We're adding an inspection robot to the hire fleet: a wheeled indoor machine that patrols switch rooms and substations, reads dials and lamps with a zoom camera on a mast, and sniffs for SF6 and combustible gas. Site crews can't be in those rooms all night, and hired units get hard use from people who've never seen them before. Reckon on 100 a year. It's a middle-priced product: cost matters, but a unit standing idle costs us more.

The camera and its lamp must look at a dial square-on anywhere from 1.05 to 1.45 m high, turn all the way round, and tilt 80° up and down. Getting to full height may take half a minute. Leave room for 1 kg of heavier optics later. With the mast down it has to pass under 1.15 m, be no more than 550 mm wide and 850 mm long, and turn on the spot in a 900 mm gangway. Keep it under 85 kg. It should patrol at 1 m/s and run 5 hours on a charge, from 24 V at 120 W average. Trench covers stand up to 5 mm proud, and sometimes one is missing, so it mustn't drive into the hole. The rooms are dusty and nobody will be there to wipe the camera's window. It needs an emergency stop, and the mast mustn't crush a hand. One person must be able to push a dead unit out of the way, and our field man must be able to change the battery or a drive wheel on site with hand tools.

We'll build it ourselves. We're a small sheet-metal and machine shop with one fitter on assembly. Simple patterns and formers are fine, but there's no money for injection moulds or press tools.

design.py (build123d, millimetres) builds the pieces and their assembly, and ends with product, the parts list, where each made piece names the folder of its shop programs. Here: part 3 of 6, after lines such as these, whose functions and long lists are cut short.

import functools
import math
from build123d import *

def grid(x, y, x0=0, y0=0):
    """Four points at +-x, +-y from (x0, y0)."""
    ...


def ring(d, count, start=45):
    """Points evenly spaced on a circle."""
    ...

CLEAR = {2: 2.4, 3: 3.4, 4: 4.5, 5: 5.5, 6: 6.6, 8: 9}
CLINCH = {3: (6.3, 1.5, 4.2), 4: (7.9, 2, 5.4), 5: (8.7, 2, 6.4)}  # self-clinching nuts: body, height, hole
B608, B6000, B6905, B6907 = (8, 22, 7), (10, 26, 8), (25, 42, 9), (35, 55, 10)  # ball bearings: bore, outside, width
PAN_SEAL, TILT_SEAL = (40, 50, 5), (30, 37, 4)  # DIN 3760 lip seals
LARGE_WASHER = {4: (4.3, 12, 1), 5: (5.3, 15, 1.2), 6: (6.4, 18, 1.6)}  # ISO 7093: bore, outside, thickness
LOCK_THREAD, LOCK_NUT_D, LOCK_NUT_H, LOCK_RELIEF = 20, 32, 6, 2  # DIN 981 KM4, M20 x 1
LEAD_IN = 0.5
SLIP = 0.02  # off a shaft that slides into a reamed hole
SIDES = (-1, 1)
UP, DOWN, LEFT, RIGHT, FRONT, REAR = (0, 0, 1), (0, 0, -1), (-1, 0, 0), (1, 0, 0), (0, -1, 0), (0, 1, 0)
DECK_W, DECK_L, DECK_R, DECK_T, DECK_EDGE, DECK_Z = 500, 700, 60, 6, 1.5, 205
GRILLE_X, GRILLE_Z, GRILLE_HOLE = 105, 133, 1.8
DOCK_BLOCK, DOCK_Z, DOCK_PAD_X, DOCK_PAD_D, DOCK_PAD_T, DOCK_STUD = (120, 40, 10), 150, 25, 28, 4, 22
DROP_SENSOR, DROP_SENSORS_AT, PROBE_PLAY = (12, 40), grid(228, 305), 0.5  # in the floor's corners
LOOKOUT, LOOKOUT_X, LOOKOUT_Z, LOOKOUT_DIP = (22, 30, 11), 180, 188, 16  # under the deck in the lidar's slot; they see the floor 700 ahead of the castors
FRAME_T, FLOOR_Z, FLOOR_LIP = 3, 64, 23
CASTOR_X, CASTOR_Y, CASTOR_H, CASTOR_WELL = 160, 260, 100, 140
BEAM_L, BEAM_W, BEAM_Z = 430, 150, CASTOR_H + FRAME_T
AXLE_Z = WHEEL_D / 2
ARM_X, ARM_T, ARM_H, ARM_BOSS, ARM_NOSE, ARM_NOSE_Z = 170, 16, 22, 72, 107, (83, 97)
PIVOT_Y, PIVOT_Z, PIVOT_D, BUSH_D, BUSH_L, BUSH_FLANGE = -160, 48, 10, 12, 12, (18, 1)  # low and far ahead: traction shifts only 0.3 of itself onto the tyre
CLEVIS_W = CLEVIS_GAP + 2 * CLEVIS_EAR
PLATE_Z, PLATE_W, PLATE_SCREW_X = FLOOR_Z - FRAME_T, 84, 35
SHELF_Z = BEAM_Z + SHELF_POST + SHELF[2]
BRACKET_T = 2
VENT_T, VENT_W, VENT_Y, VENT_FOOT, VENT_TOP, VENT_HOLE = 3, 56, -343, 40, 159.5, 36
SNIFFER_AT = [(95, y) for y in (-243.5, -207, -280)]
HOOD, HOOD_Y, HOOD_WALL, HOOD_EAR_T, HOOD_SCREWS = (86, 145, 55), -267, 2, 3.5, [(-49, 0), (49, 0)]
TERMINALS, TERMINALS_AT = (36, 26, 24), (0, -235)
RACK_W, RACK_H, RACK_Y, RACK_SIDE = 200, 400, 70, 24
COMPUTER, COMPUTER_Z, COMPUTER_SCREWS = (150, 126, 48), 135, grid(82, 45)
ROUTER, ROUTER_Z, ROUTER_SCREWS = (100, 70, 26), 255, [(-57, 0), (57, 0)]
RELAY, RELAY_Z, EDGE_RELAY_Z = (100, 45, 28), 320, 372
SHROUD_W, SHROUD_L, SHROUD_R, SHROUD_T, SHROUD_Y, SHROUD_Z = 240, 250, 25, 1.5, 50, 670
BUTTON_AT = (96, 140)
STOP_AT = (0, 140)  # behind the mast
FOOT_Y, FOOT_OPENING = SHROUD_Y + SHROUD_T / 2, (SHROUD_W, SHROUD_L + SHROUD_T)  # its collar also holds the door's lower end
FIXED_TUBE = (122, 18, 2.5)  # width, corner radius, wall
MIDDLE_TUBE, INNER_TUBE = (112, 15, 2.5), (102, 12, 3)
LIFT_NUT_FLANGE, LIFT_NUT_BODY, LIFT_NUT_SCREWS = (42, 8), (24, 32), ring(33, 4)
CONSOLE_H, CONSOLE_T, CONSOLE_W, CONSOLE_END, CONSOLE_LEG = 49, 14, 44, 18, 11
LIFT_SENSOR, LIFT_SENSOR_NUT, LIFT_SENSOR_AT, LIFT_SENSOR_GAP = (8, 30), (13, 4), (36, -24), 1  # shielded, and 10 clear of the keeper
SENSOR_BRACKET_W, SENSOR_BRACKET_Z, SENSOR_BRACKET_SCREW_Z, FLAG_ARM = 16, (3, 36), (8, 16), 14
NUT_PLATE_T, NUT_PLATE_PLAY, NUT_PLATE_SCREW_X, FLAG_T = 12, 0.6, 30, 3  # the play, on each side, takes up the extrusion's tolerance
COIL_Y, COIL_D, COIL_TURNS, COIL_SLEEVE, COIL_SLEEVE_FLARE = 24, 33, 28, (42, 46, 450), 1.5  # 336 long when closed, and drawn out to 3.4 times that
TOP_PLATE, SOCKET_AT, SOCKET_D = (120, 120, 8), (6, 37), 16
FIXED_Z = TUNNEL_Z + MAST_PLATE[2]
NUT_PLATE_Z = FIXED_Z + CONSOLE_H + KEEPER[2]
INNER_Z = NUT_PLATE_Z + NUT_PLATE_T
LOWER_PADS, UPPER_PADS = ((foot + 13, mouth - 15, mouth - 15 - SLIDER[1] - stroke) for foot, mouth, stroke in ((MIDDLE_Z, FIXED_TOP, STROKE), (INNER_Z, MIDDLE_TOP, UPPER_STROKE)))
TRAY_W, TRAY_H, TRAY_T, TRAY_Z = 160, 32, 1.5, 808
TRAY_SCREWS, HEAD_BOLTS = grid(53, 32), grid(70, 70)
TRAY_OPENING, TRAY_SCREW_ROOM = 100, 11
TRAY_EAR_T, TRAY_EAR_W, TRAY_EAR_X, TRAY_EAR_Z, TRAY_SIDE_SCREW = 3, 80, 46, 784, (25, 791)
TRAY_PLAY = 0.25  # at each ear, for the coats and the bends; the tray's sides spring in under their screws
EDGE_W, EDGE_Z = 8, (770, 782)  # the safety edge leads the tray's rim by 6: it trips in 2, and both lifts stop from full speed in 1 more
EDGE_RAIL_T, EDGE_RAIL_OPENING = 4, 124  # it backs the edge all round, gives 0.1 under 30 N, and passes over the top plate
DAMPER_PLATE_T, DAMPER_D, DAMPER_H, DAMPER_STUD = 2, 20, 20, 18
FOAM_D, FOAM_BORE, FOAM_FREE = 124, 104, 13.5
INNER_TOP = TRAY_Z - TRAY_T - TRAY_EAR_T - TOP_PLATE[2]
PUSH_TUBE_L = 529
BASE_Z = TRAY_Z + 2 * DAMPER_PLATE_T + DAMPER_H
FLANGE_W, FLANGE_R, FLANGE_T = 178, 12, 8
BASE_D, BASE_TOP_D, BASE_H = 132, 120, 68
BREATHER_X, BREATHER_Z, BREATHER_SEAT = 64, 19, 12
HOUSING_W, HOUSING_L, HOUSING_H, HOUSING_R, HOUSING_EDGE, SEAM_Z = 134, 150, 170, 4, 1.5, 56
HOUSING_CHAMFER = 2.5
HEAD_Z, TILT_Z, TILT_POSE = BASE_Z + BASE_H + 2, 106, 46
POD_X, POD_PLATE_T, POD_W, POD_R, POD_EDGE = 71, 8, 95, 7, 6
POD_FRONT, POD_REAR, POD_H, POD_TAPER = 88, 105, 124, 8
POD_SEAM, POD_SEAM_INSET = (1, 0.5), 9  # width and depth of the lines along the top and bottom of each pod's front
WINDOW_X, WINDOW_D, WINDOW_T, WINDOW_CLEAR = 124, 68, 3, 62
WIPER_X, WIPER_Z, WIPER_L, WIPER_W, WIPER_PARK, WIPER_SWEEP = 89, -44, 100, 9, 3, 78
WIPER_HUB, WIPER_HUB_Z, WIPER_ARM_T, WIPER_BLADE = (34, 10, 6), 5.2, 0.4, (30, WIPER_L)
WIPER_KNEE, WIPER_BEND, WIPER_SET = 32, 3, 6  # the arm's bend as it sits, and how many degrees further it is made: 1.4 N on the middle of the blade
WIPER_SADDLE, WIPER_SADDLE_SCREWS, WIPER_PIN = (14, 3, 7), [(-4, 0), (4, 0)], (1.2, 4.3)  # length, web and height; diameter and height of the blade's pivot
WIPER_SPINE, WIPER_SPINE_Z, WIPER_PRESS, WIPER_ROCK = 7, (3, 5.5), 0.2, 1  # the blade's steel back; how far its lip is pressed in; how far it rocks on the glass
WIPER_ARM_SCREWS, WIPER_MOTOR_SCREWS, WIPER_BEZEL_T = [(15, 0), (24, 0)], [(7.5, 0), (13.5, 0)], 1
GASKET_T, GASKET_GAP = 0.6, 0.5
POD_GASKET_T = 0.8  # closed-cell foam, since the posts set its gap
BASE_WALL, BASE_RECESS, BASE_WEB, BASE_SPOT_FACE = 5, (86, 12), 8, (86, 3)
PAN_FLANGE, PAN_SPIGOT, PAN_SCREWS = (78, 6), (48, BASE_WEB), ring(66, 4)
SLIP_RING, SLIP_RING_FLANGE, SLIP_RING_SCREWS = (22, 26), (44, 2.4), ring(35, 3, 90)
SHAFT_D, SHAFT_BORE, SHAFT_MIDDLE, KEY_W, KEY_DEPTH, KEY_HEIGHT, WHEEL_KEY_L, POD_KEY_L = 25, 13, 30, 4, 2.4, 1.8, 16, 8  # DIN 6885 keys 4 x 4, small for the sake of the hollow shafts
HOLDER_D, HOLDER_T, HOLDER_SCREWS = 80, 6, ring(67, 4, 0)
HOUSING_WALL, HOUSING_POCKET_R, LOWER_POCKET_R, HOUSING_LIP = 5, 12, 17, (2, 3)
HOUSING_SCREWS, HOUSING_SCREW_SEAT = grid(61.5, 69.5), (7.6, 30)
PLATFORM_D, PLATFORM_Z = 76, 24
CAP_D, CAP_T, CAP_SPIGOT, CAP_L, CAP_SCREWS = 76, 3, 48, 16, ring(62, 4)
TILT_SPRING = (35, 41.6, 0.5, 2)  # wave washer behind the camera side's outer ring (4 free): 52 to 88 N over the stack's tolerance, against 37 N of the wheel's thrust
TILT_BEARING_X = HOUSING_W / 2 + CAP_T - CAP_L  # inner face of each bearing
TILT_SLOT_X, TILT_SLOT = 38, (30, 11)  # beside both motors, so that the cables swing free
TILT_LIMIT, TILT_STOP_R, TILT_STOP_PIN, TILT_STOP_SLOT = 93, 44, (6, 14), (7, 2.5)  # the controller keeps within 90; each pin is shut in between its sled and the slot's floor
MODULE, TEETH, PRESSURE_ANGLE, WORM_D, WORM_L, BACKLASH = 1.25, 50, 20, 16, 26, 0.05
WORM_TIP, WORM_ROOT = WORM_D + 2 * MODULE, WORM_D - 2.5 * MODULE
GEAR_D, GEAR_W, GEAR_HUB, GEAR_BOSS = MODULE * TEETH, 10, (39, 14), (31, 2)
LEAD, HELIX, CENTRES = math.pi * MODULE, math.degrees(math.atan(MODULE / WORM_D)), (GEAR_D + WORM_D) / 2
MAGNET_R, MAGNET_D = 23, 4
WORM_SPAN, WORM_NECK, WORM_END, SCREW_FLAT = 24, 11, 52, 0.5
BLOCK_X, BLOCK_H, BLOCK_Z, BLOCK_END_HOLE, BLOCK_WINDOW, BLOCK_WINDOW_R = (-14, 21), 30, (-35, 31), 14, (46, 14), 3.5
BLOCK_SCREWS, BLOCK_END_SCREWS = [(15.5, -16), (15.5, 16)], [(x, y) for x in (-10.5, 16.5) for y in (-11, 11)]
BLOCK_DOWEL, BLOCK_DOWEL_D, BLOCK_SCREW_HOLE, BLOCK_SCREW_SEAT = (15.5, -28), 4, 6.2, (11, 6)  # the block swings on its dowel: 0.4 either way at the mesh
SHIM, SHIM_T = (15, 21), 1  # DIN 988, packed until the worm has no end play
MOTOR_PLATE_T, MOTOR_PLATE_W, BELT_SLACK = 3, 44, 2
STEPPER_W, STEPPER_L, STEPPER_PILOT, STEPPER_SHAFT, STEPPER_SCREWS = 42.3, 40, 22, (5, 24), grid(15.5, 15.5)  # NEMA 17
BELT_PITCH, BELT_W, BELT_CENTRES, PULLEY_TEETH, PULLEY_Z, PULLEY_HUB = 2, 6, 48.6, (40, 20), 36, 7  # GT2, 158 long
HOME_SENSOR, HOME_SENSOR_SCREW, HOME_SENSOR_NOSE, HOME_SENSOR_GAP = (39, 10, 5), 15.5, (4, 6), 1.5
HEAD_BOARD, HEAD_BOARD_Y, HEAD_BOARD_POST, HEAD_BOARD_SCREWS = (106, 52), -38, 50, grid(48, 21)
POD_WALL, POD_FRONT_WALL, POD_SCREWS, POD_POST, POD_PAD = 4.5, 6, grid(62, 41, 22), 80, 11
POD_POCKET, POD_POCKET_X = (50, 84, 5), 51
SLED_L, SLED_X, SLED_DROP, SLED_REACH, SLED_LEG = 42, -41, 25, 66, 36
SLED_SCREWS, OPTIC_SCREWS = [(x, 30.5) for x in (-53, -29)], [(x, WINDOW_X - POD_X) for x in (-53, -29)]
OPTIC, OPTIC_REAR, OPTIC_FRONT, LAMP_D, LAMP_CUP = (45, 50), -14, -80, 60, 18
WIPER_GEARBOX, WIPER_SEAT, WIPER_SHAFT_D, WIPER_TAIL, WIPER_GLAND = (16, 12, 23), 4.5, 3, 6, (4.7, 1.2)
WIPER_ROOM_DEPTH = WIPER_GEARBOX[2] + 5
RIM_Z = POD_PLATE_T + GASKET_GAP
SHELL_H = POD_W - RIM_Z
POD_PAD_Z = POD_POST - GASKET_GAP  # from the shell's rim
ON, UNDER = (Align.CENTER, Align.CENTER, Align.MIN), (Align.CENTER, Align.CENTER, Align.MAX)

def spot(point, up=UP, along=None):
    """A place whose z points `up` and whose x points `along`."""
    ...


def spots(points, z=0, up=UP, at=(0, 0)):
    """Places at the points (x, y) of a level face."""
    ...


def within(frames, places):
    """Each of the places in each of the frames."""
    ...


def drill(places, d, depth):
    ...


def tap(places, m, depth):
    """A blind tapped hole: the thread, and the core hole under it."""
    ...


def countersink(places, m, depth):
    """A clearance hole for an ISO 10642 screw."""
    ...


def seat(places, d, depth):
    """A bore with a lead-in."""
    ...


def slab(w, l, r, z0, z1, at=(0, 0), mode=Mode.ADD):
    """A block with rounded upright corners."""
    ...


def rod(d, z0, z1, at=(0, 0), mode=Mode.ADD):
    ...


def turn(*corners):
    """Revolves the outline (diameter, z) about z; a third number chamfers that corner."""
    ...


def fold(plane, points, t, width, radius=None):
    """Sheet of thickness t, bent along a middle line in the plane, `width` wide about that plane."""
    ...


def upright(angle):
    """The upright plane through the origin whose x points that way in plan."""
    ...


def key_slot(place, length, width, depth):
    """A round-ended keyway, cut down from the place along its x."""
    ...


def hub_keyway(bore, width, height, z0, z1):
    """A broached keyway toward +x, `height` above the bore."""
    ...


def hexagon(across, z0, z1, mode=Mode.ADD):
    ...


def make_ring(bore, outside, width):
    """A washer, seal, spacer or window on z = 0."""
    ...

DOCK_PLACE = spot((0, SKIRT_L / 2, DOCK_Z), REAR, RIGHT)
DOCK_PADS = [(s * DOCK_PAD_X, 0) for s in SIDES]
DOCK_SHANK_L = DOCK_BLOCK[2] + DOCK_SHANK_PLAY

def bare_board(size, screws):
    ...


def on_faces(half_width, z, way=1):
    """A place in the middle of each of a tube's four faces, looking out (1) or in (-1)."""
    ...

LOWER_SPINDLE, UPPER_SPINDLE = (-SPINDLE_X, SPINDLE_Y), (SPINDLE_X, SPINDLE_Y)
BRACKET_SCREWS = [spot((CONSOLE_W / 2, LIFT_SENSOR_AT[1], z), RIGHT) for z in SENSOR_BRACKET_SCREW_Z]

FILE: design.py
def make_sensor_bracket():
    """Holds the home switch beside the console; drawn in the console's coordinates."""
    t, (x, y), (low, top) = BRACKET_T, LIFT_SENSOR_AT, SENSOR_BRACKET_Z
    web = (CONSOLE_W + t) / 2
    with BuildPart() as bracket:
        fold(Plane.XZ.offset(-y), [(web, low), (web, top - t / 2), (x + SENSOR_BRACKET_W / 2, top - t / 2)], t, SENSOR_BRACKET_W)
        drill(within(BRACKET_SCREWS, [Pos(0, 0, t)]), CLEAR[3], t)
        drill([Pos(x, y, top)], LIFT_SENSOR[0] + PROBE_PLAY, t)
    return bracket.part


# ================================================================ Adapter
def adapter_holes(z, t):
    """The opening lets the head's plug through, and a driver to the pan shaft's screws."""
    drill(spots(HEAD_BOLTS, z), CLEAR[6], t)
    drill(spots(TRAY_SCREWS, z), TRAY_SCREW_ROOM, t)
    drill([Pos(0, 0, z)], TRAY_OPENING, t)


def tray_side_screws(half_width, z, sides=SIDES):
    """As seen from the height z."""
    return [spot((s * half_width, j * TRAY_SIDE_SCREW[0], TRAY_SIDE_SCREW[1] - z), (s, 0, 0)) for s in sides for j in SIDES]


def make_tray_ear():
    """The right one; z = 0 lies on the top plate. The tray is screwed to its leg from the side."""
    t, outside, z = TRAY_EAR_T, TRAY_W / 2 - TRAY_T - TRAY_PLAY, INNER_TOP + TOP_PLATE[2]
    with BuildPart() as ear:
        fold(Plane.XZ, [(TRAY_EAR_X, t / 2), (outside - t / 2, t / 2), (outside - t / 2, TRAY_EAR_Z - z)], t, TRAY_EAR_W)
        drill(spots([p for p in TRAY_SCREWS if p[0] > 0], t), CLEAR[5], t)
        drill(tray_side_screws(outside, z, [1]), CLINCH[4][2], t)
    return ear.part


EDGE_OUTSIDE = TRAY_W - 2 * (TRAY_T + TRAY_PLAY + TRAY_EAR_T)


def make_edge_rail():
    """Welded between the two ears, in a jig that holds their outer faces."""
    with BuildPart() as rail:
        slab(EDGE_OUTSIDE, EDGE_OUTSIDE, EDGE_W + 4, 0, EDGE_RAIL_T)
        slab(EDGE_RAIL_OPENING, EDGE_RAIL_OPENING, 8, 0, EDGE_RAIL_T, mode=Mode.SUBTRACT)
    return rail.part


def make_safety_edge():
    """A rubber switching profile under the rail; it stands below the tray's rim, and meets a hand first."""
    with BuildPart() as edge:
        slab(EDGE_OUTSIDE, EDGE_OUTSIDE, EDGE_W + 4, *EDGE_Z)
        slab(EDGE_OUTSIDE - 2 * EDGE_W, EDGE_OUTSIDE - 2 * EDGE_W, 4, *EDGE_Z, mode=Mode.SUBTRACT)
        fillet(edge.edges().group_by(Axis.Z)[0], 3)
    return edge.part


def make_tray():
    """Hangs over the mast's end; z = 0 is its top."""
    t, flat = TRAY_T, TRAY_W - 4 * TRAY_T
    with BuildPart() as tray:
        Box(flat, flat, t, align=UNDER)
        for angle in (0, 90, 180, 270):
            fold(upright(angle), [(flat / 2 - t, -t / 2), ((TRAY_W - t) / 2, -t / 2), ((TRAY_W - t) / 2, -TRAY_H)], t, flat - 2 * t)
            with Locations(Rot(0, 0, angle) * Pos((TRAY_W - t) / 2, 0, -TRAY_H)):  # the sides close the corners
                Box(t, TRAY_W - 2 * t - 1.2 if angle % 180 else TRAY_W, TRAY_H - 3 * t, align=ON)
        adapter_holes(0, t)
        drill(tray_side_screws(TRAY_W / 2, TRAY_Z), CLEAR[4], t)
    return tray.part


def make_damper_plate():
    with BuildPart() as plate:
        slab(TRAY_W, TRAY_W, 6, 0, DAMPER_PLATE_T)
        adapter_holes(DAMPER_PLATE_T, DAMPER_PLATE_T)
    return plate.part


def make_damper():
    """Rubber between two steel plates: a stud below, a tapped hole above."""
    with BuildPart() as damper:
        turn((0, -DAMPER_STUD), (6, -DAMPER_STUD, 0.6), (6, 0), (DAMPER_D, 0), (DAMPER_D, 2), (DAMPER_D - 1.5, DAMPER_H / 2), (DAMPER_D, DAMPER_H - 2), (DAMPER_D, DAMPER_H), (0, DAMPER_H))
        drill([Pos(0, 0, DAMPER_H)], 6, 7)
    return damper.part


def make_foam_ring():
    """Keeps dust from the cable's way between the damper plates; one on each plate, drawn free, and squeezed by 26% when fitted."""
    return make_ring(FOAM_BORE, FOAM_D, FOAM_FREE)


# ================================================================ Pan joint
WEB_TOP = BASE_H - BASE_RECESS[1]
WEB_Z = WEB_TOP - BASE_WEB
PAN_RISE = HEAD_Z - BASE_Z - WEB_TOP  # from the pan shaft's flange to the housing's underside
GEAR_Z = PLATFORM_Z + BLOCK_H / 2
GEAR_LOW, GEAR_HIGH = -GEAR_W / 2 - GEAR_HUB[1], GEAR_W / 2 + GEAR_BOSS[1]
PAN_KEY_Z, PAN_WELL = PAN_RISE + GEAR_Z + (GEAR_LOW + GEAR_HIGH) / 2, SLIP_RING[1] - BASE_WEB + 6
BREATHER_PLACE = spot((BREATHER_X, 0, BREATHER_Z), RIGHT)


def pan_base_casting(stock=0):
    """With `stock` on the faces that are machined."""
    slope = (BASE_D - BASE_TOP_D) / (BASE_H - FLANGE_T)
    with BuildPart() as base:
        with BuildSketch(Plane.XY.offset(-stock)):
            RectangleRounded(FLANGE_W + 0.07 * stock, FLANGE_W + 0.07 * stock, FLANGE_R)
        extrude(amount=FLANGE_T + stock, taper=2)
        turn((0, FLANGE_T), (BASE_D + 4, FLANGE_T), (BASE_D - 2 * slope, FLANGE_T + 2), (BASE_TOP_D - stock * slope, BASE_H + stock), (0, BASE_H + stock))
        if stock:
            with Locations((0, 0, WEB_TOP + stock)):
                Cone(BASE_RECESS[0] / 2 - stock - 1, BASE_RECESS[0] / 2 - stock, BASE_RECESS[1], align=ON, mode=Mode.SUBTRACT)
        roof = WEB_Z - BASE_SPOT_FACE[1]
        with BuildPart(mode=Mode.SUBTRACT) as hollow:
            turn((0, -stock), (BASE_D - 2 * BASE_WALL + stock * slope, -stock), (BASE_D - 2 * BASE_WALL - roof * slope, roof), (0, roof))
            fillet(hollow.edges().group_by(Axis.Z)[-1], 4)
    return base.part


def make_pan_base():
    with BuildPart() as base:
        add(pan_base_casting())
        drill([Pos(0, 0, BASE_H)], *BASE_RECESS)
        drill([spot((0, 0, WEB_Z - BASE_SPOT_FACE[1]), DOWN)], *BASE_SPOT_FACE)
        seat([Pos(0, 0, WEB_TOP)], PAN_SPIGOT[0], BASE_WEB)
        drill(spots(PAN_SCREWS, WEB_TOP), CLEAR[5], BASE_WEB)
        drill(spots(HEAD_BOLTS, FLANGE_T), CLEAR[6], FLANGE_T)
        drill([BREATHER_PLACE * Pos(0, 0, 3)], BREATHER_SEAT, 3)
        drill([BREATHER_PLACE], 6, 2 * BASE_WALL)
    return base.part


def make_breather():
    with BuildPart() as plug:
        turn((0, -6), (6, -6, 0.6), (6, 0), (0, 0))
        hexagon(10, 0, 3)
        turn((0, 3), (10, 3), (10, 9, 2), (0, 9))
    return plug.part


def threaded_end(z, way=1):
    """Outline of a shaft's end from the shoulder at z: relief, then M20 x 1 for the lock nut."""
    core, relief, end = LOCK_THREAD - 1.6, z + way * LOCK_RELIEF, z + way * (LOCK_NUT_H + LOCK_RELIEF)
    return [(SHAFT_D - SLIP, z, 0.3), (core, z), (core, relief), (LOCK_THREAD, relief, 0.6), (LOCK_THREAD, end, 0.6), (SHAFT_BORE, end, LEAD_IN)]


def make_pan_shaft():
    """Stands still on the base and carries the slip ring; z = 0 is under its flange."""
    (flange, t), (spigot, depth), well = PAN_FLANGE, PAN_SPIGOT, PAN_WELL
    step, shoulder = PAN_RISE + 2 * B6907[2] - 0.2, PAN_RISE + GEAR_Z + GEAR_HIGH - 0.2
    with BuildPart() as shaft:
        turn((SLIP_RING[0] + 0.5, -depth), (spigot - SLIP, -depth, LEAD_IN), (spigot - SLIP, 0), (flange, 0), (flange, t), (PAN_SEAL[0], t), (PAN_SEAL[0], PAN_RISE, LEAD_IN),
             (B6907[0], PAN_RISE), (B6907[0], step, LEAD_IN), (SHAFT_D - SLIP, step), *threaded_end(shoulder), (SHAFT_BORE, well), (SLIP_RING[0] + 0.5, well))
        key_slot(spot((SHAFT_D / 2, 0, PAN_KEY_Z), RIGHT, UP), WHEEL_KEY_L, KEY_W, KEY_DEPTH)
        drill(spots(PAN_SCREWS, t), 5, t)
        tap(spots(SLIP_RING_SCREWS, -depth, DOWN), 3, 7)
    return shaft.part


def make_seal_holder():
    """Clamps the pan bearings' outer rings; z = 0 lies on the housing."""
    with BuildPart() as holder:
        turn((PAN_SEAL[1], 0, 0.3), (HOLDER_D, 0), (HOLDER_D, -HOLDER_T, LEAD_IN), (PAN_SEAL[0] + 2, -HOLDER_T), (PAN_SEAL[0] + 2, -PAN_SEAL[2]), (PAN_SEAL[1], -PAN_SEAL[2]))
        countersink(spots(HOLDER_SCREWS, -HOLDER_T, DOWN), 4, HOLDER_T)
    return holder.part


def make_slip_ring():
    """Its flange hangs under z = 0."""
    (d, length), (flange, t) = SLIP_RING, SLIP_RING_FLANGE
    with BuildPart() as capsule:
        turn((0, -t), (flange, -t), (flange, 0), (d, 0), (d, length), (8.1, length), (8.1, 4), (0, 4))
        drill(spots(SLIP_RING_SCREWS), CLEAR[3], t)
    return capsule.part


def make_slip_rotor():
    """Turned by its own leads, which are tied to the head."""
    with BuildPart() as rotor:
        rod(8, 4.05, SLIP_RING[1] + 5)
    return rotor.part


# The worm units: z is the worm's axis, x points away from the wheel and y to the motor.
PAN_UNIT = spot((0, CENTRES, GEAR_Z), RIGHT, REAR)
TILT_UNIT = spot((GEAR_HIGH - TILT_BEARING_X, -CENTRES, TILT_Z), UP, FRONT)


def block_screws(unit, wall, points=BLOCK_SCREWS):
    """On the far side of the wall that carries a worm block."""
    return within([unit], [spot((x, -BLOCK_H / 2 - wall, z), FRONT) for x, z in points])


def make_lower_housing():
    (lip, lip_h), top, floor = HOUSING_LIP, SEAM_Z - GASKET_GAP, HOUSING_WALL
    w, l = HOUSING_W - 2 * HOUSING_WALL, HOUSING_L - 2 * HOUSING_WALL
    with BuildPart() as housing:
        slab(HOUSING_W, HOUSING_L, HOUSING_R, 0, top)
        chamfer(housing.edges().group_by(Axis.Z)[0], HOUSING_CHAMFER)
        slab(w - 0.2, l - 0.2, HOUSING_POCKET_R, top, top + lip_h)
        slab(w - 2 * lip, l - 2 * lip, LOWER_POCKET_R, PLATFORM_Z, top + lip_h, mode=Mode.SUBTRACT)
        with BuildSketch(Plane.XY.offset(floor)) as well:  # round the platform of the bearings and the worm block
            RectangleRounded(w - 2 * lip, l - 2 * lip, LOWER_POCKET_R)
            Rectangle(PLATFORM_D, l, align=(Align.CENTER, Align.MIN), mode=Mode.SUBTRACT)
            Circle(PLATFORM_D / 2, mode=Mode.SUBTRACT)
            with Locations((0, CENTRES)):
                Rectangle(w, l, align=(Align.CENTER, Align.MIN), mode=Mode.SUBTRACT)
            with GridLocations(PLATFORM_D / 2 + w / 2 - lip, 0, 2, 1), Locations((0, CENTRES)):
                Circle((w / 2 - lip - PLATFORM_D / 2) / 2)
        extrude(amount=PLATFORM_Z - floor, mode=Mode.SUBTRACT)
        seat([spot((0, 0, 0), DOWN)], B6907[1], 2 * B6907[2])
        drill([Pos(0, 0, PLATFORM_Z)], B6907[1] - 5, PLATFORM_Z)
        tap(spots(HOLDER_SCREWS, 0, DOWN), 4, 9)
        drill(block_screws(PAN_UNIT, PLATFORM_Z), BLOCK_SCREW_HOLE, PLATFORM_Z)
        drill(block_screws(PAN_UNIT, PLATFORM_Z), *BLOCK_SCREW_SEAT)
        drill(block_screws(PAN_UNIT, PLATFORM_Z, [BLOCK_DOWEL]), BLOCK_DOWEL_D, PLATFORM_Z)
        countersink(spots(HEAD_BOARD_SCREWS, 0, DOWN, (0, HEAD_BOARD_Y)), 3, floor)
        drill(spots(HOUSING_SCREWS, top), CLEAR[4], top)
        drill(spots(HOUSING_SCREWS, 0, DOWN), *HOUSING_SCREW_SEAT)
    return housing.part


def make_housing_gasket():
    with BuildPart() as gasket:
        slab(HOUSING_W - 0.4, HOUSING_L - 0.4, HOUSING_R, 0, GASKET_T)
        slab(HOUSING_W - 2 * HOUSING_WALL + 0.4, HOUSING_L - 2 * HOUSING_WALL + 0.4, HOUSING_POCKET_R, 0, GASKET_T, mode=Mode.SUBTRACT)
        drill(spots(HOUSING_SCREWS, GASKET_T), CLEAR[4], GASKET_T)
    return gasket.part


CAP_PLACES = [spot((s * HOUSING_W / 2, 0, TILT_Z), (s, 0, 0), REAR) for s in SIDES]


def tilt_stop_slot():
    """On a side of the housing, with x to the rear; a pod's pin meets its ends at the tilt's limits."""
    width = TILT_STOP_SLOT[0]
    half = TILT_LIMIT - math.degrees((width - TILT_STOP_PIN[0]) / 2 / TILT_STOP_R)
    with BuildLine() as middle:
        CenterArc((0, 0), TILT_STOP_R, 180 - half, 2 * half)
    with BuildSketch() as slot:
        SlotArc(middle.wire(), width)
    return slot.sketch

def make_upper_housing():
    """z = 0 is the underside of the lower housing."""
    wall = HOUSING_WALL
    with BuildPart() as housing:
        slab(HOUSING_W, HOUSING_L, HOUSING_R, SEAM_Z, HOUSING_H)
        fillet(housing.edges().group_by(Axis.Z)[-1], 2 * HOUSING_EDGE)
        slab(HOUSING_W - 2 * wall, HOUSING_L - 2 * wall, HOUSING_POCKET_R, SEAM_Z, HOUSING_H - wall, mode=Mode.SUBTRACT)
        seat(CAP_PLACES, CAP_SPIGOT, wall)
        drill(within(CAP_PLACES, spots(CAP_SCREWS)), 3, wall)
        for place in CAP_PLACES:
            extrude(place * tilt_stop_slot(), amount=-TILT_STOP_SLOT[1], mode=Mode.SUBTRACT)
        drill(block_screws(TILT_UNIT, wall), BLOCK_SCREW_HOLE, wall)
        drill(block_screws(TILT_UNIT, wall, [BLOCK_DOWEL]), BLOCK_DOWEL_D, wall)
        tap(spots(HOUSING_SCREWS, SEAM_Z, DOWN), 4, 11)
    return housing.part


def make_head_board():
    return bare_board(HEAD_BOARD, HEAD_BOARD_SCREWS)


# ================================================================ Worm drive, the same for pan and tilt
def make_worm_block():
    (near, far), (low, high) = BLOCK_X, BLOCK_Z
    with BuildPart() as block:
        with BuildSketch(Plane.XY.offset(low)) as section:
            with Locations(((near + far) / 2, 0)):
                Rectangle(far - near, BLOCK_H)
            chamfer(section.vertices(), 1)
        extrude(amount=high - low)
        seat([Pos(0, 0, high)], B608[1], 2 * high + SHIM_T)
        drill([spot((0, 0, low), DOWN)], BLOCK_END_HOLE, high)
        with BuildSketch(Plane.YZ.offset(near)):  # the wheel reaches in here
            RectangleRounded(BLOCK_WINDOW[1], BLOCK_WINDOW[0], BLOCK_WINDOW_R)
        extrude(amount=-near, mode=Mode.SUBTRACT)
        tap(block_screws(Location(), 0), 5, 13)
        drill(block_screws(Location(), 0, [BLOCK_DOWEL]), BLOCK_DOWEL_D, BLOCK_H)
        tap(spots(BLOCK_END_SCREWS, high), 3, 7)
        tap([spot((HOME_SENSOR_SCREW, BLOCK_H / 2, 0), REAR)], 3, 7)
    return block.part


def worm_blank():
    d, end, far = B608[0] + 0.006, B608[0] - SLIP, -WORM_SPAN - B608[2]  # the journals are k5
    with BuildPart() as blank:
        turn((0, far), (d, far, LEAD_IN), (d, -WORM_SPAN), (WORM_NECK, -WORM_SPAN), (WORM_NECK, -WORM_L / 2), (WORM_TIP, -WORM_L / 2, 1), (WORM_TIP, WORM_L / 2, 1),
             (WORM_NECK, WORM_L / 2), (WORM_NECK, WORM_SPAN), (d, WORM_SPAN), (d, -far), (end, 3 - far), (end, WORM_END, LEAD_IN), (0, WORM_END))
    return blank.part


def worm_gap(d):
    """Width of the worm's groove at a diameter."""
    return LEAD / 2 + (d - WORM_D) * math.tan(math.radians(PRESSURE_ANGLE))


def make_worm():
    """One start, right hand; at z = 0 the thread's crest points to -x."""
    d, turns = B608[0], math.ceil(WORM_L / 2 / LEAD) + 1
    with BuildPart() as groove:
        with BuildLine():
            Helix(LEAD, LEAD, WORM_D / 2)
        with BuildSketch(Plane.XZ):
            Polygon(*[(at / 2, s * worm_gap(at) / 2) for at, s in ((WORM_ROOT, -1), (WORM_TIP + 0.4, -1), (WORM_TIP + 0.4, 1), (WORM_ROOT, 1))], align=None)
        sweep(is_frenet=True)
    with BuildPart() as worm:
        add(worm_blank())
        for k in range(-turns, turns):
            add(Pos(0, 0, k * LEAD) * groove.part, mode=Mode.SUBTRACT)
        with Locations((d / 2 - SCREW_FLAT, 0, PULLEY_Z)):  # flat for the pulley's screw
            Box(1, d, PULLEY_HUB, align=(Align.MIN, Align.CENTER, Align.MIN), mode=Mode.SUBTRACT)
    return worm.part


def gear_outline():
    """Involute teeth, a gap toward +x."""
    pitch, pressure = GEAR_D / 2, math.radians(PRESSURE_ANGLE)
    base, root, tip = pitch * math.cos(pressure), pitch - 1.25 * MODULE, pitch + MODULE
    involute = lambda a: math.tan(a) - a
    half_gap = lambda r: (LEAD / 2 + BACKLASH) / GEAR_D + involute(math.acos(base / r)) - involute(pressure)
    point = lambda r, a: (r * math.cos(a), r * math.sin(a))
    step = 2 * math.pi / TEETH
    with BuildSketch() as outline:
        with BuildLine():
            for k in range(TEETH):
                before, after = ([point(r, k * step + s * half_gap(r)) for r in (root, pitch, tip)] for s in SIDES)
                ThreePointArc(*before[::-1])
                Line(before[0], after[0])
                ThreePointArc(*after)
                Line(after[2], point(tip, (k + 1) * step - half_gap(tip)))
        make_face()
    return outline.sketch.face()


def make_worm_wheel():
    """z = 0 is the middle of the teeth; the home magnet lies opposite the keyway."""
    twist = math.degrees(GEAR_W * math.tan(math.radians(HELIX)) / (GEAR_D / 2))
    first = Location((0, 0, -GEAR_W / 2), (0, 0, -twist / 2)) * gear_outline()
    with BuildPart() as wheel:
        add(Solid.extrude_linear_with_rotation(first, (0, 0, -GEAR_W / 2), (0, 0, GEAR_W), twist))
        turn((0, GEAR_LOW), (GEAR_HUB[0], GEAR_LOW, LEAD_IN), (GEAR_HUB[0], 0), (GEAR_BOSS[0], 0), (GEAR_BOSS[0], GEAR_HIGH, LEAD_IN), (0, GEAR_HIGH))
        seat([Pos(0, 0, GEAR_HIGH), spot((0, 0, GEAR_LOW), DOWN)], SHAFT_D, GEAR_HIGH - GEAR_LOW)
        hub_keyway(SHAFT_D, KEY_W, KEY_HEIGHT, GEAR_LOW, GEAR_HIGH)
        drill([Pos(-MAGNET_R, 0, GEAR_W / 2)], MAGNET_D + 0.1, GEAR_W)
    return wheel.part


def make_motor_plate():
    """Holds the worm's bearing in; slots let the motor tighten the belt."""
    (near, far), t = BLOCK_X, MOTOR_PLATE_T
    with BuildPart() as plate:
        with BuildSketch() as plan:
            top, foot = BELT_CENTRES + MOTOR_PLATE_W / 2 + 1, BLOCK_H / 2
            Polygon((near - 1, -foot), (far, -foot), (far, top), (-MOTOR_PLATE_W / 2, top), (-MOTOR_PLATE_W / 2, top - MOTOR_PLATE_W - 2), (near - 1, foot), align=None)
            fillet(plan.vertices(), 2)
            Circle(B608[1] / 2 - 2, mode=Mode.SUBTRACT)
            with Locations((0, BELT_CENTRES)):
                SlotCenterToCenter(BELT_SLACK, STEPPER_PILOT + 0.3, rotation=90, mode=Mode.SUBTRACT)
                with Locations(*STEPPER_SCREWS):
                    SlotCenterToCenter(BELT_SLACK, CLEAR[3], rotation=90, mode=Mode.SUBTRACT)
        extrude(amount=t)
        drill(spots(BLOCK_END_SCREWS, t), CLEAR[3], t)
    return plate.part


def make_stepper():
    with BuildPart() as motor:
        Box(STEPPER_W, STEPPER_W, STEPPER_L, align=UNDER)
        chamfer(motor.edges().filter_by(Axis.Z), 4.5)
        rod(STEPPER_PILOT, 0, 2)
        drill([Pos(0, 0, 2)], STEPPER_SHAFT[0] + 0.1, 22)
        drill(spots(STEPPER_SCREWS), 3, 4.5)
    return motor.part


def make_stepper_shaft():
    d, length = STEPPER_SHAFT
    with BuildPart() as shaft:
        turn((0, -19.95), (d, -19.95), (d, length, 0.3), (0, length))
        with Locations((d / 2 - 0.5, 0, 4)):
            Box(1, d, length, align=(Align.MIN, Align.CENTER, Align.MIN), mode=Mode.SUBTRACT)
    return shaft.part


def pulley_radius(teeth):
    return teeth * BELT_PITCH / (2 * math.pi) - 0.25


def make_pulley(teeth, bore):
    """The hub's end lies on z = 0; the set screw points along x."""
    d, face = 2 * pulley_radius(teeth), PULLEY_HUB + 1
    hub = min(d + 3.5, 20)
    with BuildPart() as pulley:
        turn((bore, 0), (hub, 0, 0.3), (hub, PULLEY_HUB - 0.5), (d + 3.6, PULLEY_HUB), (d + 3.6, face), (d, face), (d, face + BELT_W + 1), (d + 3.6, face + BELT_W + 1), (d + 3.6, face + BELT_W + 2), (bore, face + BELT_W + 2))
        with Locations((0, 0, face)), PolarLocations(d / 2 - 0.15, teeth):
            Cylinder(0.6, BELT_W + 1, align=ON, mode=Mode.SUBTRACT)
        drill([spot((hub / 2, 0, PULLEY_HUB / 2), RIGHT)], 3, hub / 2)
    return pulley.part


def make_belt():
    """Round the worm's pulley at the origin and the motor's; drawn without its teeth"""
    def loop(extra):
        big, small = (pulley_radius(teeth) + extra for teeth in PULLEY_TEETH)
        sine = (big - small) / BELT_CENTRES
        a, b = ((r * math.sqrt(1 - sine**2), y + r * sine) for r, y in ((big, 0), (small, BELT_CENTRES)))
        with BuildLine() as line:
            Line(a, b)
            ThreePointArc(b, (0, BELT_CENTRES + small), (-b[0], b[1]))
            Line((-b[0], b[1]), (-a[0], a[1]))
            ThreePointArc((-a[0], a[1]), (0, -big), a)
        return line.wire()

    band = Face(loop(0.9), [loop(0)])
    with BuildPart() as belt:
        extrude(band, amount=BELT_W, dir=UP)
    return belt.part


def make_home_sensor():
    """Hall switch in a nose that reaches down to the wheel's magnet; the origin is its screw."""
    l, w, t = HOME_SENSOR
    with BuildPart() as sensor:
        slab(l, w, 2, 0, t, (5 - l / 2, 0))
        slab(*HOME_SENSOR_NOSE, 1, (GEAR_W - BLOCK_H) / 2 + HOME_SENSOR_GAP, t, (MAGNET_R - CENTRES - HOME_SENSOR_SCREW - 0.2, 0))
        Hole(CLEAR[3] / 2)
    return sensor.part


# ================================================================ Tilt joint and pods
TILT_KEYWAYS = [((GEAR_HIGH - GEAR_LOW) / 2 - TILT_BEARING_X, WHEEL_KEY_L)] + [(s * (POD_X + POD_KEY_L / 2 + 1.5), POD_KEY_L + 3) for s in SIDES]


def make_tilt_shaft():
    """Along z, which points to the camera; +x is the pods' rear."""
    shoulder, end = GEAR_HIGH - GEAR_LOW - TILT_BEARING_X, POD_X + POD_PLATE_T - 0.2
    with BuildPart() as shaft:
        turn(*threaded_end(-end, -1)[::-1], (SHAFT_D - SLIP, shoulder), (SHAFT_MIDDLE, shoulder), (SHAFT_MIDDLE, TILT_BEARING_X), (SHAFT_D - SLIP, TILT_BEARING_X), *threaded_end(end))
        for z, length in TILT_KEYWAYS:
            key_slot(spot((SHAFT_D / 2, 0, z), RIGHT, UP), length, KEY_W, KEY_DEPTH)
        key_slot(spot((-SHAFT_MIDDLE / 2, 0, TILT_SLOT_X), LEFT, UP), *TILT_SLOT, SHAFT_MIDDLE / 2)  # the pods' cables go in here
    return shaft.part


def make_bearing_cap():
    """z = 0 lies on the housing's side."""
    inner, spigot = CAP_T - CAP_L, CAP_SPIGOT - SLIP
    step = inner + B6905[2] + TILT_SPRING[3]
    with BuildPart() as cap:
        turn((B6905[1], inner, LEAD_IN), (spigot, inner, LEAD_IN), (spigot, 0), (CAP_D, 0), (CAP_D, CAP_T, LEAD_IN), (TILT_SEAL[0] + 2, CAP_T), (TILT_SEAL[0] + 2, step + TILT_SEAL[2]),
             (TILT_SEAL[1], step + TILT_SEAL[2]), (TILT_SEAL[1], step), (B6905[1], step))
        countersink(spots(CAP_SCREWS, CAP_T), 3, CAP_T)
    return cap.part


def make_tilt_spacer():
    """Behind the outer ring on the wheel's side, where the other cap has the wave washer."""
    bore, outside, _, height = TILT_SPRING
    return make_ring(bore, outside, height)


SLEEVE_L = POD_X - TILT_BEARING_X - B6905[2]


def make_seal_sleeve():
    with BuildPart() as sleeve:
        turn((SHAFT_D + 0.02, 0, 0.3), (TILT_SEAL[0], 0, LEAD_IN), (TILT_SEAL[0], SLEEVE_L), (SHAFT_D + 0.02, SLEEVE_L))
    return sleeve.part


# A pod's own axes: x to the rear, z outward along the tilt axis; y is up in the camera pod and down in the lamp pod.
def pod_section(z, front, rear, height, r):
    with BuildSketch(Plane.XY.offset(z)) as section:
        with Locations(((rear - front) / 2, 0)):
            RectangleRounded(front + rear, height, r)
    return section.sketch


def make_pod_plate():
    (w, h, depth), t = POD_POCKET, POD_PLATE_T
    with BuildPart() as plate:
        extrude(pod_section(0, POD_FRONT, POD_REAR, POD_H, POD_R), amount=t)
        slab(w, h, 10, t - depth, t, (POD_POCKET_X, 0), Mode.SUBTRACT)
        seat([spot((0, 0, 0), DOWN)], SHAFT_D, t)
        hub_keyway(SHAFT_D, KEY_W, KEY_HEIGHT, 0, t)
        drill(spots(POD_SCREWS + SLED_SCREWS, t), 4, t)
        drill([Pos(-TILT_STOP_R, 0, t)], TILT_STOP_PIN[0], t)
    return plate.part


def make_pod_gasket():
    with BuildPart() as gasket:
        extrude(pod_section(0, POD_FRONT - 0.2, POD_REAR - 0.2, POD_H - 0.4, POD_R), amount=POD_GASKET_T)
        extrude(pod_section(0, POD_FRONT - POD_WALL, POD_REAR - POD_WALL, POD_H - 2 * POD_WALL, POD_R), amount=POD_GASKET_T, mode=Mode.SUBTRACT)
    return gasket.part


@functools.cache
def shell_casting(stock=0):
    """A tapered cup whose rim is z = 0, with `stock` on the rim and half as much on the pads for the posts."""
    lean, draft, depth = POD_TAPER / SHELL_H, math.tan(math.radians(1.5)), SHELL_H - POD_WALL
    outer = lambda z: pod_section(z, POD_FRONT, POD_REAR - lean * z, POD_H - 2 * lean * z, POD_R)
    inner = lambda z: pod_section(z, POD_FRONT - POD_FRONT_WALL - draft * z, POD_REAR - POD_WALL - lean * z, POD_H - 2 * (POD_WALL + lean * z), POD_R - 2)
    with BuildPart() as room:
        loft([inner(-stock - 1), inner(depth)], ruled=True)
        fillet(room.edges().group_by(Axis.Z)[-1], 3)
        with Locations(*spots(POD_SCREWS, depth)):
            Cone(POD_PAD / 2 - 0.2, POD_PAD / 2, depth - POD_PAD_Z + stock / 2, align=UNDER, mode=Mode.SUBTRACT)
    with BuildPart() as shell:
        loft([outer(-stock), outer(SHELL_H)], ruled=True)
        fillet(shell.edges().group_by(Axis.Z)[-1], POD_EDGE)
        add(room.part, mode=Mode.SUBTRACT)
    return shell.part


WINDOW_PLACE = spot((-POD_FRONT, 0, WINDOW_X - POD_X - RIM_Z), LEFT, UP)
WIPER_PLACE = spot((-POD_FRONT, WIPER_Z, WIPER_X - POD_X - RIM_Z), LEFT, UP)  # its x points outward, its y up
POD_SEAMS = [[Vector(-POD_FRONT, s * (POD_H / 2 - POD_SEAM_INSET - POD_TAPER * z / SHELL_H), z) for z in (-1, SHELL_H)] for s in SIDES]


def pod_shell():
    add(shell_casting())
    seat([WINDOW_PLACE], WINDOW_D + 0.2, WINDOW_T)
    drill([WINDOW_PLACE], WINDOW_CLEAR, 2 * POD_FRONT_WALL)
    for start, end in POD_SEAMS:
        key_slot(spot((start + end) / 2, LEFT, end - start), (end - start).length + POD_SEAM[0], *POD_SEAM)
    countersink(spots(POD_SCREWS, SHELL_H), 4, SHELL_H - POD_PAD_Z)  # in the outer side


def make_lamp_shell():
    with BuildPart() as shell:
        pod_shell()
    return shell.part


def wiper_room():
    """The wiper motor's seat on the front wall."""
    with BuildSketch() as plan:
        with Locations((WIPER_SEAT - POD_FRONT, WIPER_Z)):
            RectangleRounded(12, WIPER_GEARBOX[1] + 7, 3.2, align=(Align.MIN, Align.CENTER))
    return plan.sketch


def make_camera_shell():
    with BuildPart() as shell:
        pod_shell()
        extrude(wiper_room(), amount=WIPER_ROOM_DEPTH, mode=Mode.SUBTRACT)
        drill([WIPER_PLACE], WIPER_SHAFT_D + 0.2, WIPER_SEAT)
        drill([WIPER_PLACE], *WIPER_GLAND)  # for the shaft's O-ring
        drill(within([WIPER_PLACE], spots(WIPER_MOTOR_SCREWS)), CLEAR[2], WIPER_SEAT)
    return shell.part


def make_sled():
    """Carries the camera or the lamp; drawn in the pod's axes."""
    t, y = BRACKET_T, -SLED_DROP - BRACKET_T / 2
    with BuildPart() as sled:
        fold(Plane.YZ.offset(SLED_X), [(SLED_LEG, POD_PLATE_T + t / 2), (y, POD_PLATE_T + t / 2), (y, SLED_REACH)], t, SLED_L)
        drill(spots(SLED_SCREWS, POD_PLATE_T + t), CLEAR[4], t)
        drill(optic_screws(t), CLEAR[3], t)
    return sled.part


def optic_screws(under=0):
    return [spot((x, -SLED_DROP - under, z), FRONT) for x, z in OPTIC_SCREWS]


OPTIC_AXIS = spot((0, 0, WINDOW_X - POD_X), LEFT, UP)  # z looks out of the window


def optic_body(length):
    with Locations(OPTIC_AXIS * Pos(0, 0, -OPTIC_REAR)):
        Box(*OPTIC, length, align=ON)
    drill(optic_screws(), 3, 6)


def make_camera():
    with BuildPart() as camera:
        optic_body(50)
        with Locations(OPTIC_AXIS * Pos(0, 0, -OPTIC_FRONT)):
            Cylinder(OPTIC[0] / 2, 16, align=UNDER)
            Cone(12, OPTIC[0] / 2 - 3, 4, align=UNDER, mode=Mode.SUBTRACT)
    return camera.part


LAMP_CUPS = within([OPTIC_AXIS * Pos(0, 0, -OPTIC_FRONT)], spots([(0, 0)] + ring(2 * LAMP_CUP + 2, 6, 0)))


def make_lamp():
    """Seven LEDs on a metal-core board, a heat sink behind and a black mask in front."""
    with BuildPart() as lamp:
        optic_body(50)
        with Locations(OPTIC_AXIS * Pos(0, 0, -OPTIC_REAR)), GridLocations(7, 0, 2, 1), Locations((-14, 5), (14, 5)):
            Box(3.5, OPTIC[1] - 10, 34, align=ON, mode=Mode.SUBTRACT)
        with Locations(OPTIC_AXIS * Pos(0, 0, -OPTIC_FRONT)):
            Cylinder(LAMP_D / 2, 16, align=UNDER)
        drill(LAMP_CUPS, LAMP_CUP, 11)
    return lamp.part


def make_lamp_cup():
    with BuildPart() as cup:
        turn((0, -11), (LAMP_CUP, -11), (LAMP_CUP, 0), (LAMP_CUP - 2, 0), (6, -8), (3, -6), (0, -6))
    return cup.part


def make_wiper_motor():
    """Worm gear motor; z = 0 is the pod's front, on the wiper's axis."""
    deep, w, l = WIPER_GEARBOX
    with BuildPart() as motor:
        slab(l, w, 2, -WIPER_SEAT - deep, -WIPER_SEAT, (l / 2 - 6, 0))
        with Locations(spot((l - 6, 3, -WIPER_SEAT - deep / 2 - 1), RIGHT)):
            Cylinder(6, 26, align=ON)
        drill([Pos(0, 0, -WIPER_SEAT)], 3.05, 10)
        drill(spots(WIPER_MOTOR_SCREWS, -WIPER_SEAT), 2, 5.5)
    return motor.part


def make_wiper_shaft():
    d, top = WIPER_SHAFT_D, WIPER_HUB_Z + WIPER_HUB[2]
    with BuildPart() as shaft:
        turn((0, -WIPER_SEAT - 9.95), (d, -WIPER_SEAT - 9.95), (d, top, 0.3), (0, top))
        with Locations((-1, 0, WIPER_HUB_Z)):
            Box(1, 3, top, align=(Align.MAX, Align.CENTER, Align.MIN), mode=Mode.SUBTRACT)
    return shaft.part


def make_wiper_bezel():
    """Holds the shaft's O-ring in."""
    with BuildPart() as bezel:
        slab(22, 10, 4, 0, WIPER_BEZEL_T, (6, 0))
        Hole(1.65)
        drill(spots(WIPER_MOTOR_SCREWS, WIPER_BEZEL_T), CLEAR[2], WIPER_BEZEL_T)
    return bezel.part


def make_wiper_hub():
    l, w, h = WIPER_HUB
    with BuildPart() as hub:
        slab(l, w, 3, 0, h, (l / 2 - WIPER_TAIL, 0))
        Hole(WIPER_SHAFT_D / 2)
        drill(spots(WIPER_ARM_SCREWS, h), 2, h)
        drill([spot((-WIPER_TAIL, 0, h / 2), LEFT)], 3, WIPER_TAIL)
    return hub.part


WIPER_MIDDLE = sum(WIPER_BLADE) / 2
WIPER_DROP = (WIPER_MIDDLE - WIPER_KNEE) * math.tan(math.radians(WIPER_BEND))
WIPER_ARM_END = Pos(WIPER_MIDDLE, 0, -WIPER_DROP) * Rot(0, WIPER_BEND, 0)  # under the arm, over the blade's middle
WIPER_ARM_Z = WIPER_HUB_Z + WIPER_HUB[2]


def make_wiper_arm():
    """A spring strip that presses the blade's saddle toward the window; z = 0 lies on the hub."""
    t, start = WIPER_ARM_T, WIPER_ARM_SCREWS[0][0] - 5
    tip = (WIPER_ARM_END * Pos(WIPER_SADDLE[0] / 2, 0, t / 2)).position
    knee = tip.X - (t / 2 - tip.Z) / math.tan(math.radians(WIPER_BEND))
    with BuildPart() as arm:
        fold(Plane.XZ, [(start, t / 2), (knee, t / 2), (tip.X, tip.Z)], t, WIPER_W, 5 * t)
        drill(spots(WIPER_ARM_SCREWS, t) + within([WIPER_ARM_END], spots(WIPER_SADDLE_SCREWS, t)), CLEAR[2], t)
    return arm.part


def make_wiper_saddle():
    """Hangs under z = 0, astride the blade, and carries its pivot pin."""
    (length, web, height), (pin, pin_z) = WIPER_SADDLE, WIPER_PIN
    pivot = (WIPER_ARM_END.inverse() * Pos(WIPER_MIDDLE, 0, pin_z - WIPER_ARM_Z)).position
    with BuildPart() as saddle:
        Box(length, WIPER_W, height, align=UNDER)
        chamfer(saddle.edges().group_by(Axis.Z)[0].filter_by(Axis.Y), height - web)
        with Locations((0, 0, -web)):
            Box(length, WIPER_SPINE + 0.2, height, align=UNDER, mode=Mode.SUBTRACT)
        with Locations(spot(pivot, REAR)):
            Cylinder(pin / 2, WIPER_W)
        drill(spots(WIPER_SADDLE_SCREWS), 2, web)
    return saddle.part


def make_wiper_spine():
    """The blade's steel back, which spreads the arm's force along the lip."""
    (start, end), (pin, pin_z) = WIPER_BLADE, WIPER_PIN
    with BuildPart() as spine:
        slab(end - start, WIPER_SPINE, 2, *WIPER_SPINE_Z, (WIPER_MIDDLE, 0))
        with Locations(spot((WIPER_MIDDLE, 0, pin_z), REAR)):
            Cylinder(pin / 2 + 0.03, WIPER_SPINE, mode=Mode.SUBTRACT)
    return spine.part


def make_wiper_blade():
    (start, end), top = WIPER_BLADE, WIPER_SPINE_Z[0]
    with BuildPart() as blade:
        with BuildSketch(Plane.YZ.offset(start)):
            Polygon((-0.4, -WIPER_PRESS), (0.4, -WIPER_PRESS), (0.8, top - 1), (1.5, top - 0.6), (1.5, top), (-1.5, top), (-1.5, top - 0.6), (-0.8, top - 1), align=None)
        extrude(amount=end - start)
    return blade.part


# ================================================================ Where the pieces stand
FLOOR, DECK, SHROUD = Pos(0, 0, FLOOR_Z), Pos(0, 0, DECK_Z), Pos(0, SHROUD_Y, DECK_Z)
FOOT = Pos(0, FOOT_Y, DECK_Z)
CASTORS = [Pos(x, y, CASTOR_H) for x, y in grid(CASTOR_X, CASTOR_Y)]
SERVOS = [spot((s * (ARM_X - ARM_T / 2), 0, AXLE_Z), (s, 0, 0), REAR) for s in SIDES]
HANGERS = [Pos(s * ARM_X, PIVOT_Y, PLATE_Z) for s in SIDES]
PINS = [spot((s * (ARM_X - CLEVIS_W / 2), PIVOT_Y, PIVOT_Z), (-s, 0, 0), REAR) for s in SIDES]
VENTS = [Pos(s * GRILLE_X, VENT_Y, BEAM_Z) for s in SIDES]
BEHIND_VENTS = [spot((s * GRILLE_X, VENT_Y + VENT_T, GRILLE_Z), REAR, RIGHT) for s in SIDES]
SNIFFERS, HOOD_PLACE = [Pos(*p, BEAM_Z) for p in SNIFFER_AT + [TERMINALS_AT]], Pos(GRILLE_X, HOOD_Y, BEAM_Z)
DROP_PLACES, LOOKOUTS = spots(DROP_SENSORS_AT, PLATE_Z, DOWN), [Pos(s * LOOKOUT_X, 0) for s in SIDES]
DOCK_SHOULDERS = [DOCK_PLACE * spot((*pad, DOCK_BLOCK[2] - DOCK_SHANK_L), DOWN, (0, -s, 0)) for s, pad in zip(SIDES, DOCK_PADS)]
DOCK_LUGS = within(DOCK_SHOULDERS, [Pos(0, 0, LARGE_WASHER[5][2])])
SHELF_PLACE, RACK = Pos(0, CASTOR_Y, SHELF_Z), Pos(0, RACK_Y, DECK_Z)
COMPUTER_PLACE, ROUTER_PLACE, RELAY_PLACE, EDGE_RELAY_PLACE = (RACK * spot((0, BRACKET_T, z), REAR, RIGHT) for z in (COMPUTER_Z, ROUTER_Z, RELAY_Z, EDGE_RELAY_Z))
RACK_FIXINGS = within([COMPUTER_PLACE], spots(COMPUTER_SCREWS)) + within([ROUTER_PLACE, RELAY_PLACE, EDGE_RELAY_PLACE], spots(ROUTER_SCREWS))
BUTTON_PLACE, STOP_PLACE = Pos(*BUTTON_AT, SHROUD_Z), Pos(*STOP_AT, SHROUD_Z)
DRIVES = [Pos(*LOWER_SPINDLE, FIXED_Z), Pos(*UPPER_SPINDLE, INNER_TOP) * Rot(0, 180, 0)]
NUT_TOP = INNER_Z + PUSH_TUBE_L + LIFT_NUT_FLANGE[1]
LIFT_SENSORS = [drive * Pos(*LIFT_SENSOR_AT, target - LIFT_SENSOR_GAP) for drive, target in zip(DRIVES, (NUT_PLATE_Z - FIXED_Z, INNER_TOP - NUT_TOP - FLAG_T))]
PAD_ROWS = [row for (foot, mouth, _), outer, inner in ((LOWER_PADS, FIXED_TUBE, MIDDLE_TUBE), (UPPER_PADS, MIDDLE_TUBE, INNER_TUBE))
            for row in (on_faces(outer[0] / 2 - outer[2], mouth, -1), on_faces(inner[0] / 2, foot))]
MAST_TOP = Pos(0, 0, INNER_TOP + TOP_PLATE[2])
SOCKET = MAST_TOP * Pos(*SOCKET_AT)
BASE, HEAD = Pos(0, 0, BASE_Z), Pos(0, 0, HEAD_Z)
TILT = Pos(0, 0, HEAD_Z + TILT_Z) * Rot(-TILT_POSE, 0, 0)
TILT_SHAFT = TILT * spot((0, 0, 0), RIGHT, REAR)
PODS = [TILT * spot((s * POD_X, 0, 0), (s, 0, 0), REAR) for s in SIDES]
SHELLS = [pod * Pos(0, 0, RIM_Z) for pod in PODS]
CAPS = within([HEAD], CAP_PLACES)
WHEELS = [HEAD * spot((0, 0, GEAR_Z), UP, FRONT), TILT * spot((-TILT_BEARING_X + GEAR_HIGH, 0, 0), LEFT, REAR)]  # at home, each magnet faces its worm unit
UNITS = [HEAD * PAN_UNIT, HEAD * TILT_UNIT]
WORMS = [UNITS[0], UNITS[1] * Rot(0, 0, (180 - TILT_POSE) * TEETH)]  # turned until its thread lies in the wheel's teeth
STEPPERS = within(UNITS, [Pos(0, BELT_CENTRES, BLOCK_Z[1])])
WIPER_AXIS = SHELLS[1] * WIPER_PLACE
WIPER = WIPER_AXIS * Rot(0, 0, 90 + WIPER_PARK)
SADDLE = WIPER * Pos(0, 0, WIPER_ARM_Z) * WIPER_ARM_END
KEY_SEAT = spot((SHAFT_D / 2 - KEY_DEPTH, 0, 0), RIGHT, UP)


def lifted(places, z):
    return within(places, [Pos(0, 0, z)])


def at(place, x=0, y=0, z=0):
    """A point of a place, in the robot's coordinates."""
    return tuple(round(v, 3) for v in (place * Pos(x, y, z)).position)


def way(place, x=0, y=0, z=1):
    """A direction of a place."""
    return [round(v, 6) for v in (place * Pos(x, y, z)).position - place.position]


# ================================================================ Cable runs
BEND = 3.3  # radius of a cable's bends, in diameters


def run(d, corners, body="chassis"):
    """Points along straights with rounded corners; a body's name among the corners holds for those that follow."""
    points, bodies = [], []
    for corner in corners:
        if isinstance(corner, str):
            body = corner
        else:
            points.append(Vector(corner))
            bodies.append(body)
    ways = [(b - a).normalized() for a, b in zip(points, points[1:])]
    through = [(bodies[0], points[0], ways[0])]
    for p, on, before, after in zip(points[1:], bodies[1:], ways, ways[1:]):
        reach = BEND * d * math.tan(math.radians(before.get_angle(after)) / 2)
        through += [(on, p - before * reach, before), (on, p + (after - before) * reach * 0.5 / (1 + math.cos(math.radians(before.get_angle(after)) / 2)), (before + after).normalized()),
                    (on, p + after * reach, after)] if reach > 0.5 else [(on, p, after)]
    through.append((bodies[-1], points[-1], ways[-1]))
    return [[on, [round(v, 2) for v in p], [round(v, 4) for v in w]] for on, p, w in through]


def cable(d, *corners, body="chassis", finish="black rubber"):
    return {"d": d, "finish": finish, "through": run(d, corners, body)}


def coil(angle, low, high):
    """A sprung coil in the mast; it leaves its straight ends gradually."""
    ramp, steps, through = 0.15, 6 * COIL_TURNS, []
    rate = 2 * math.pi * COIL_TURNS / (1 - ramp)
    for k in range(1, steps):
        t = k / steps
        edge = min(t, 1 - t, ramp)
        swept = edge**2 / (2 * ramp) if t < ramp else 1 - ramp - edge**2 / (2 * ramp) if t > 1 - ramp else t - ramp / 2
        a, r = math.radians(angle) + rate * swept, COIL_D / 2
        tangent = Vector(-r * math.sin(a) * rate * edge / ramp, r * math.cos(a) * rate * edge / ramp, high - low).normalized()
        through.append(["chassis", [round(v, 2) for v in (r * math.cos(a), COIL_Y + r * math.sin(a), low + t * (high - low))], [round(v, 4) for v in tangent]])
    return through
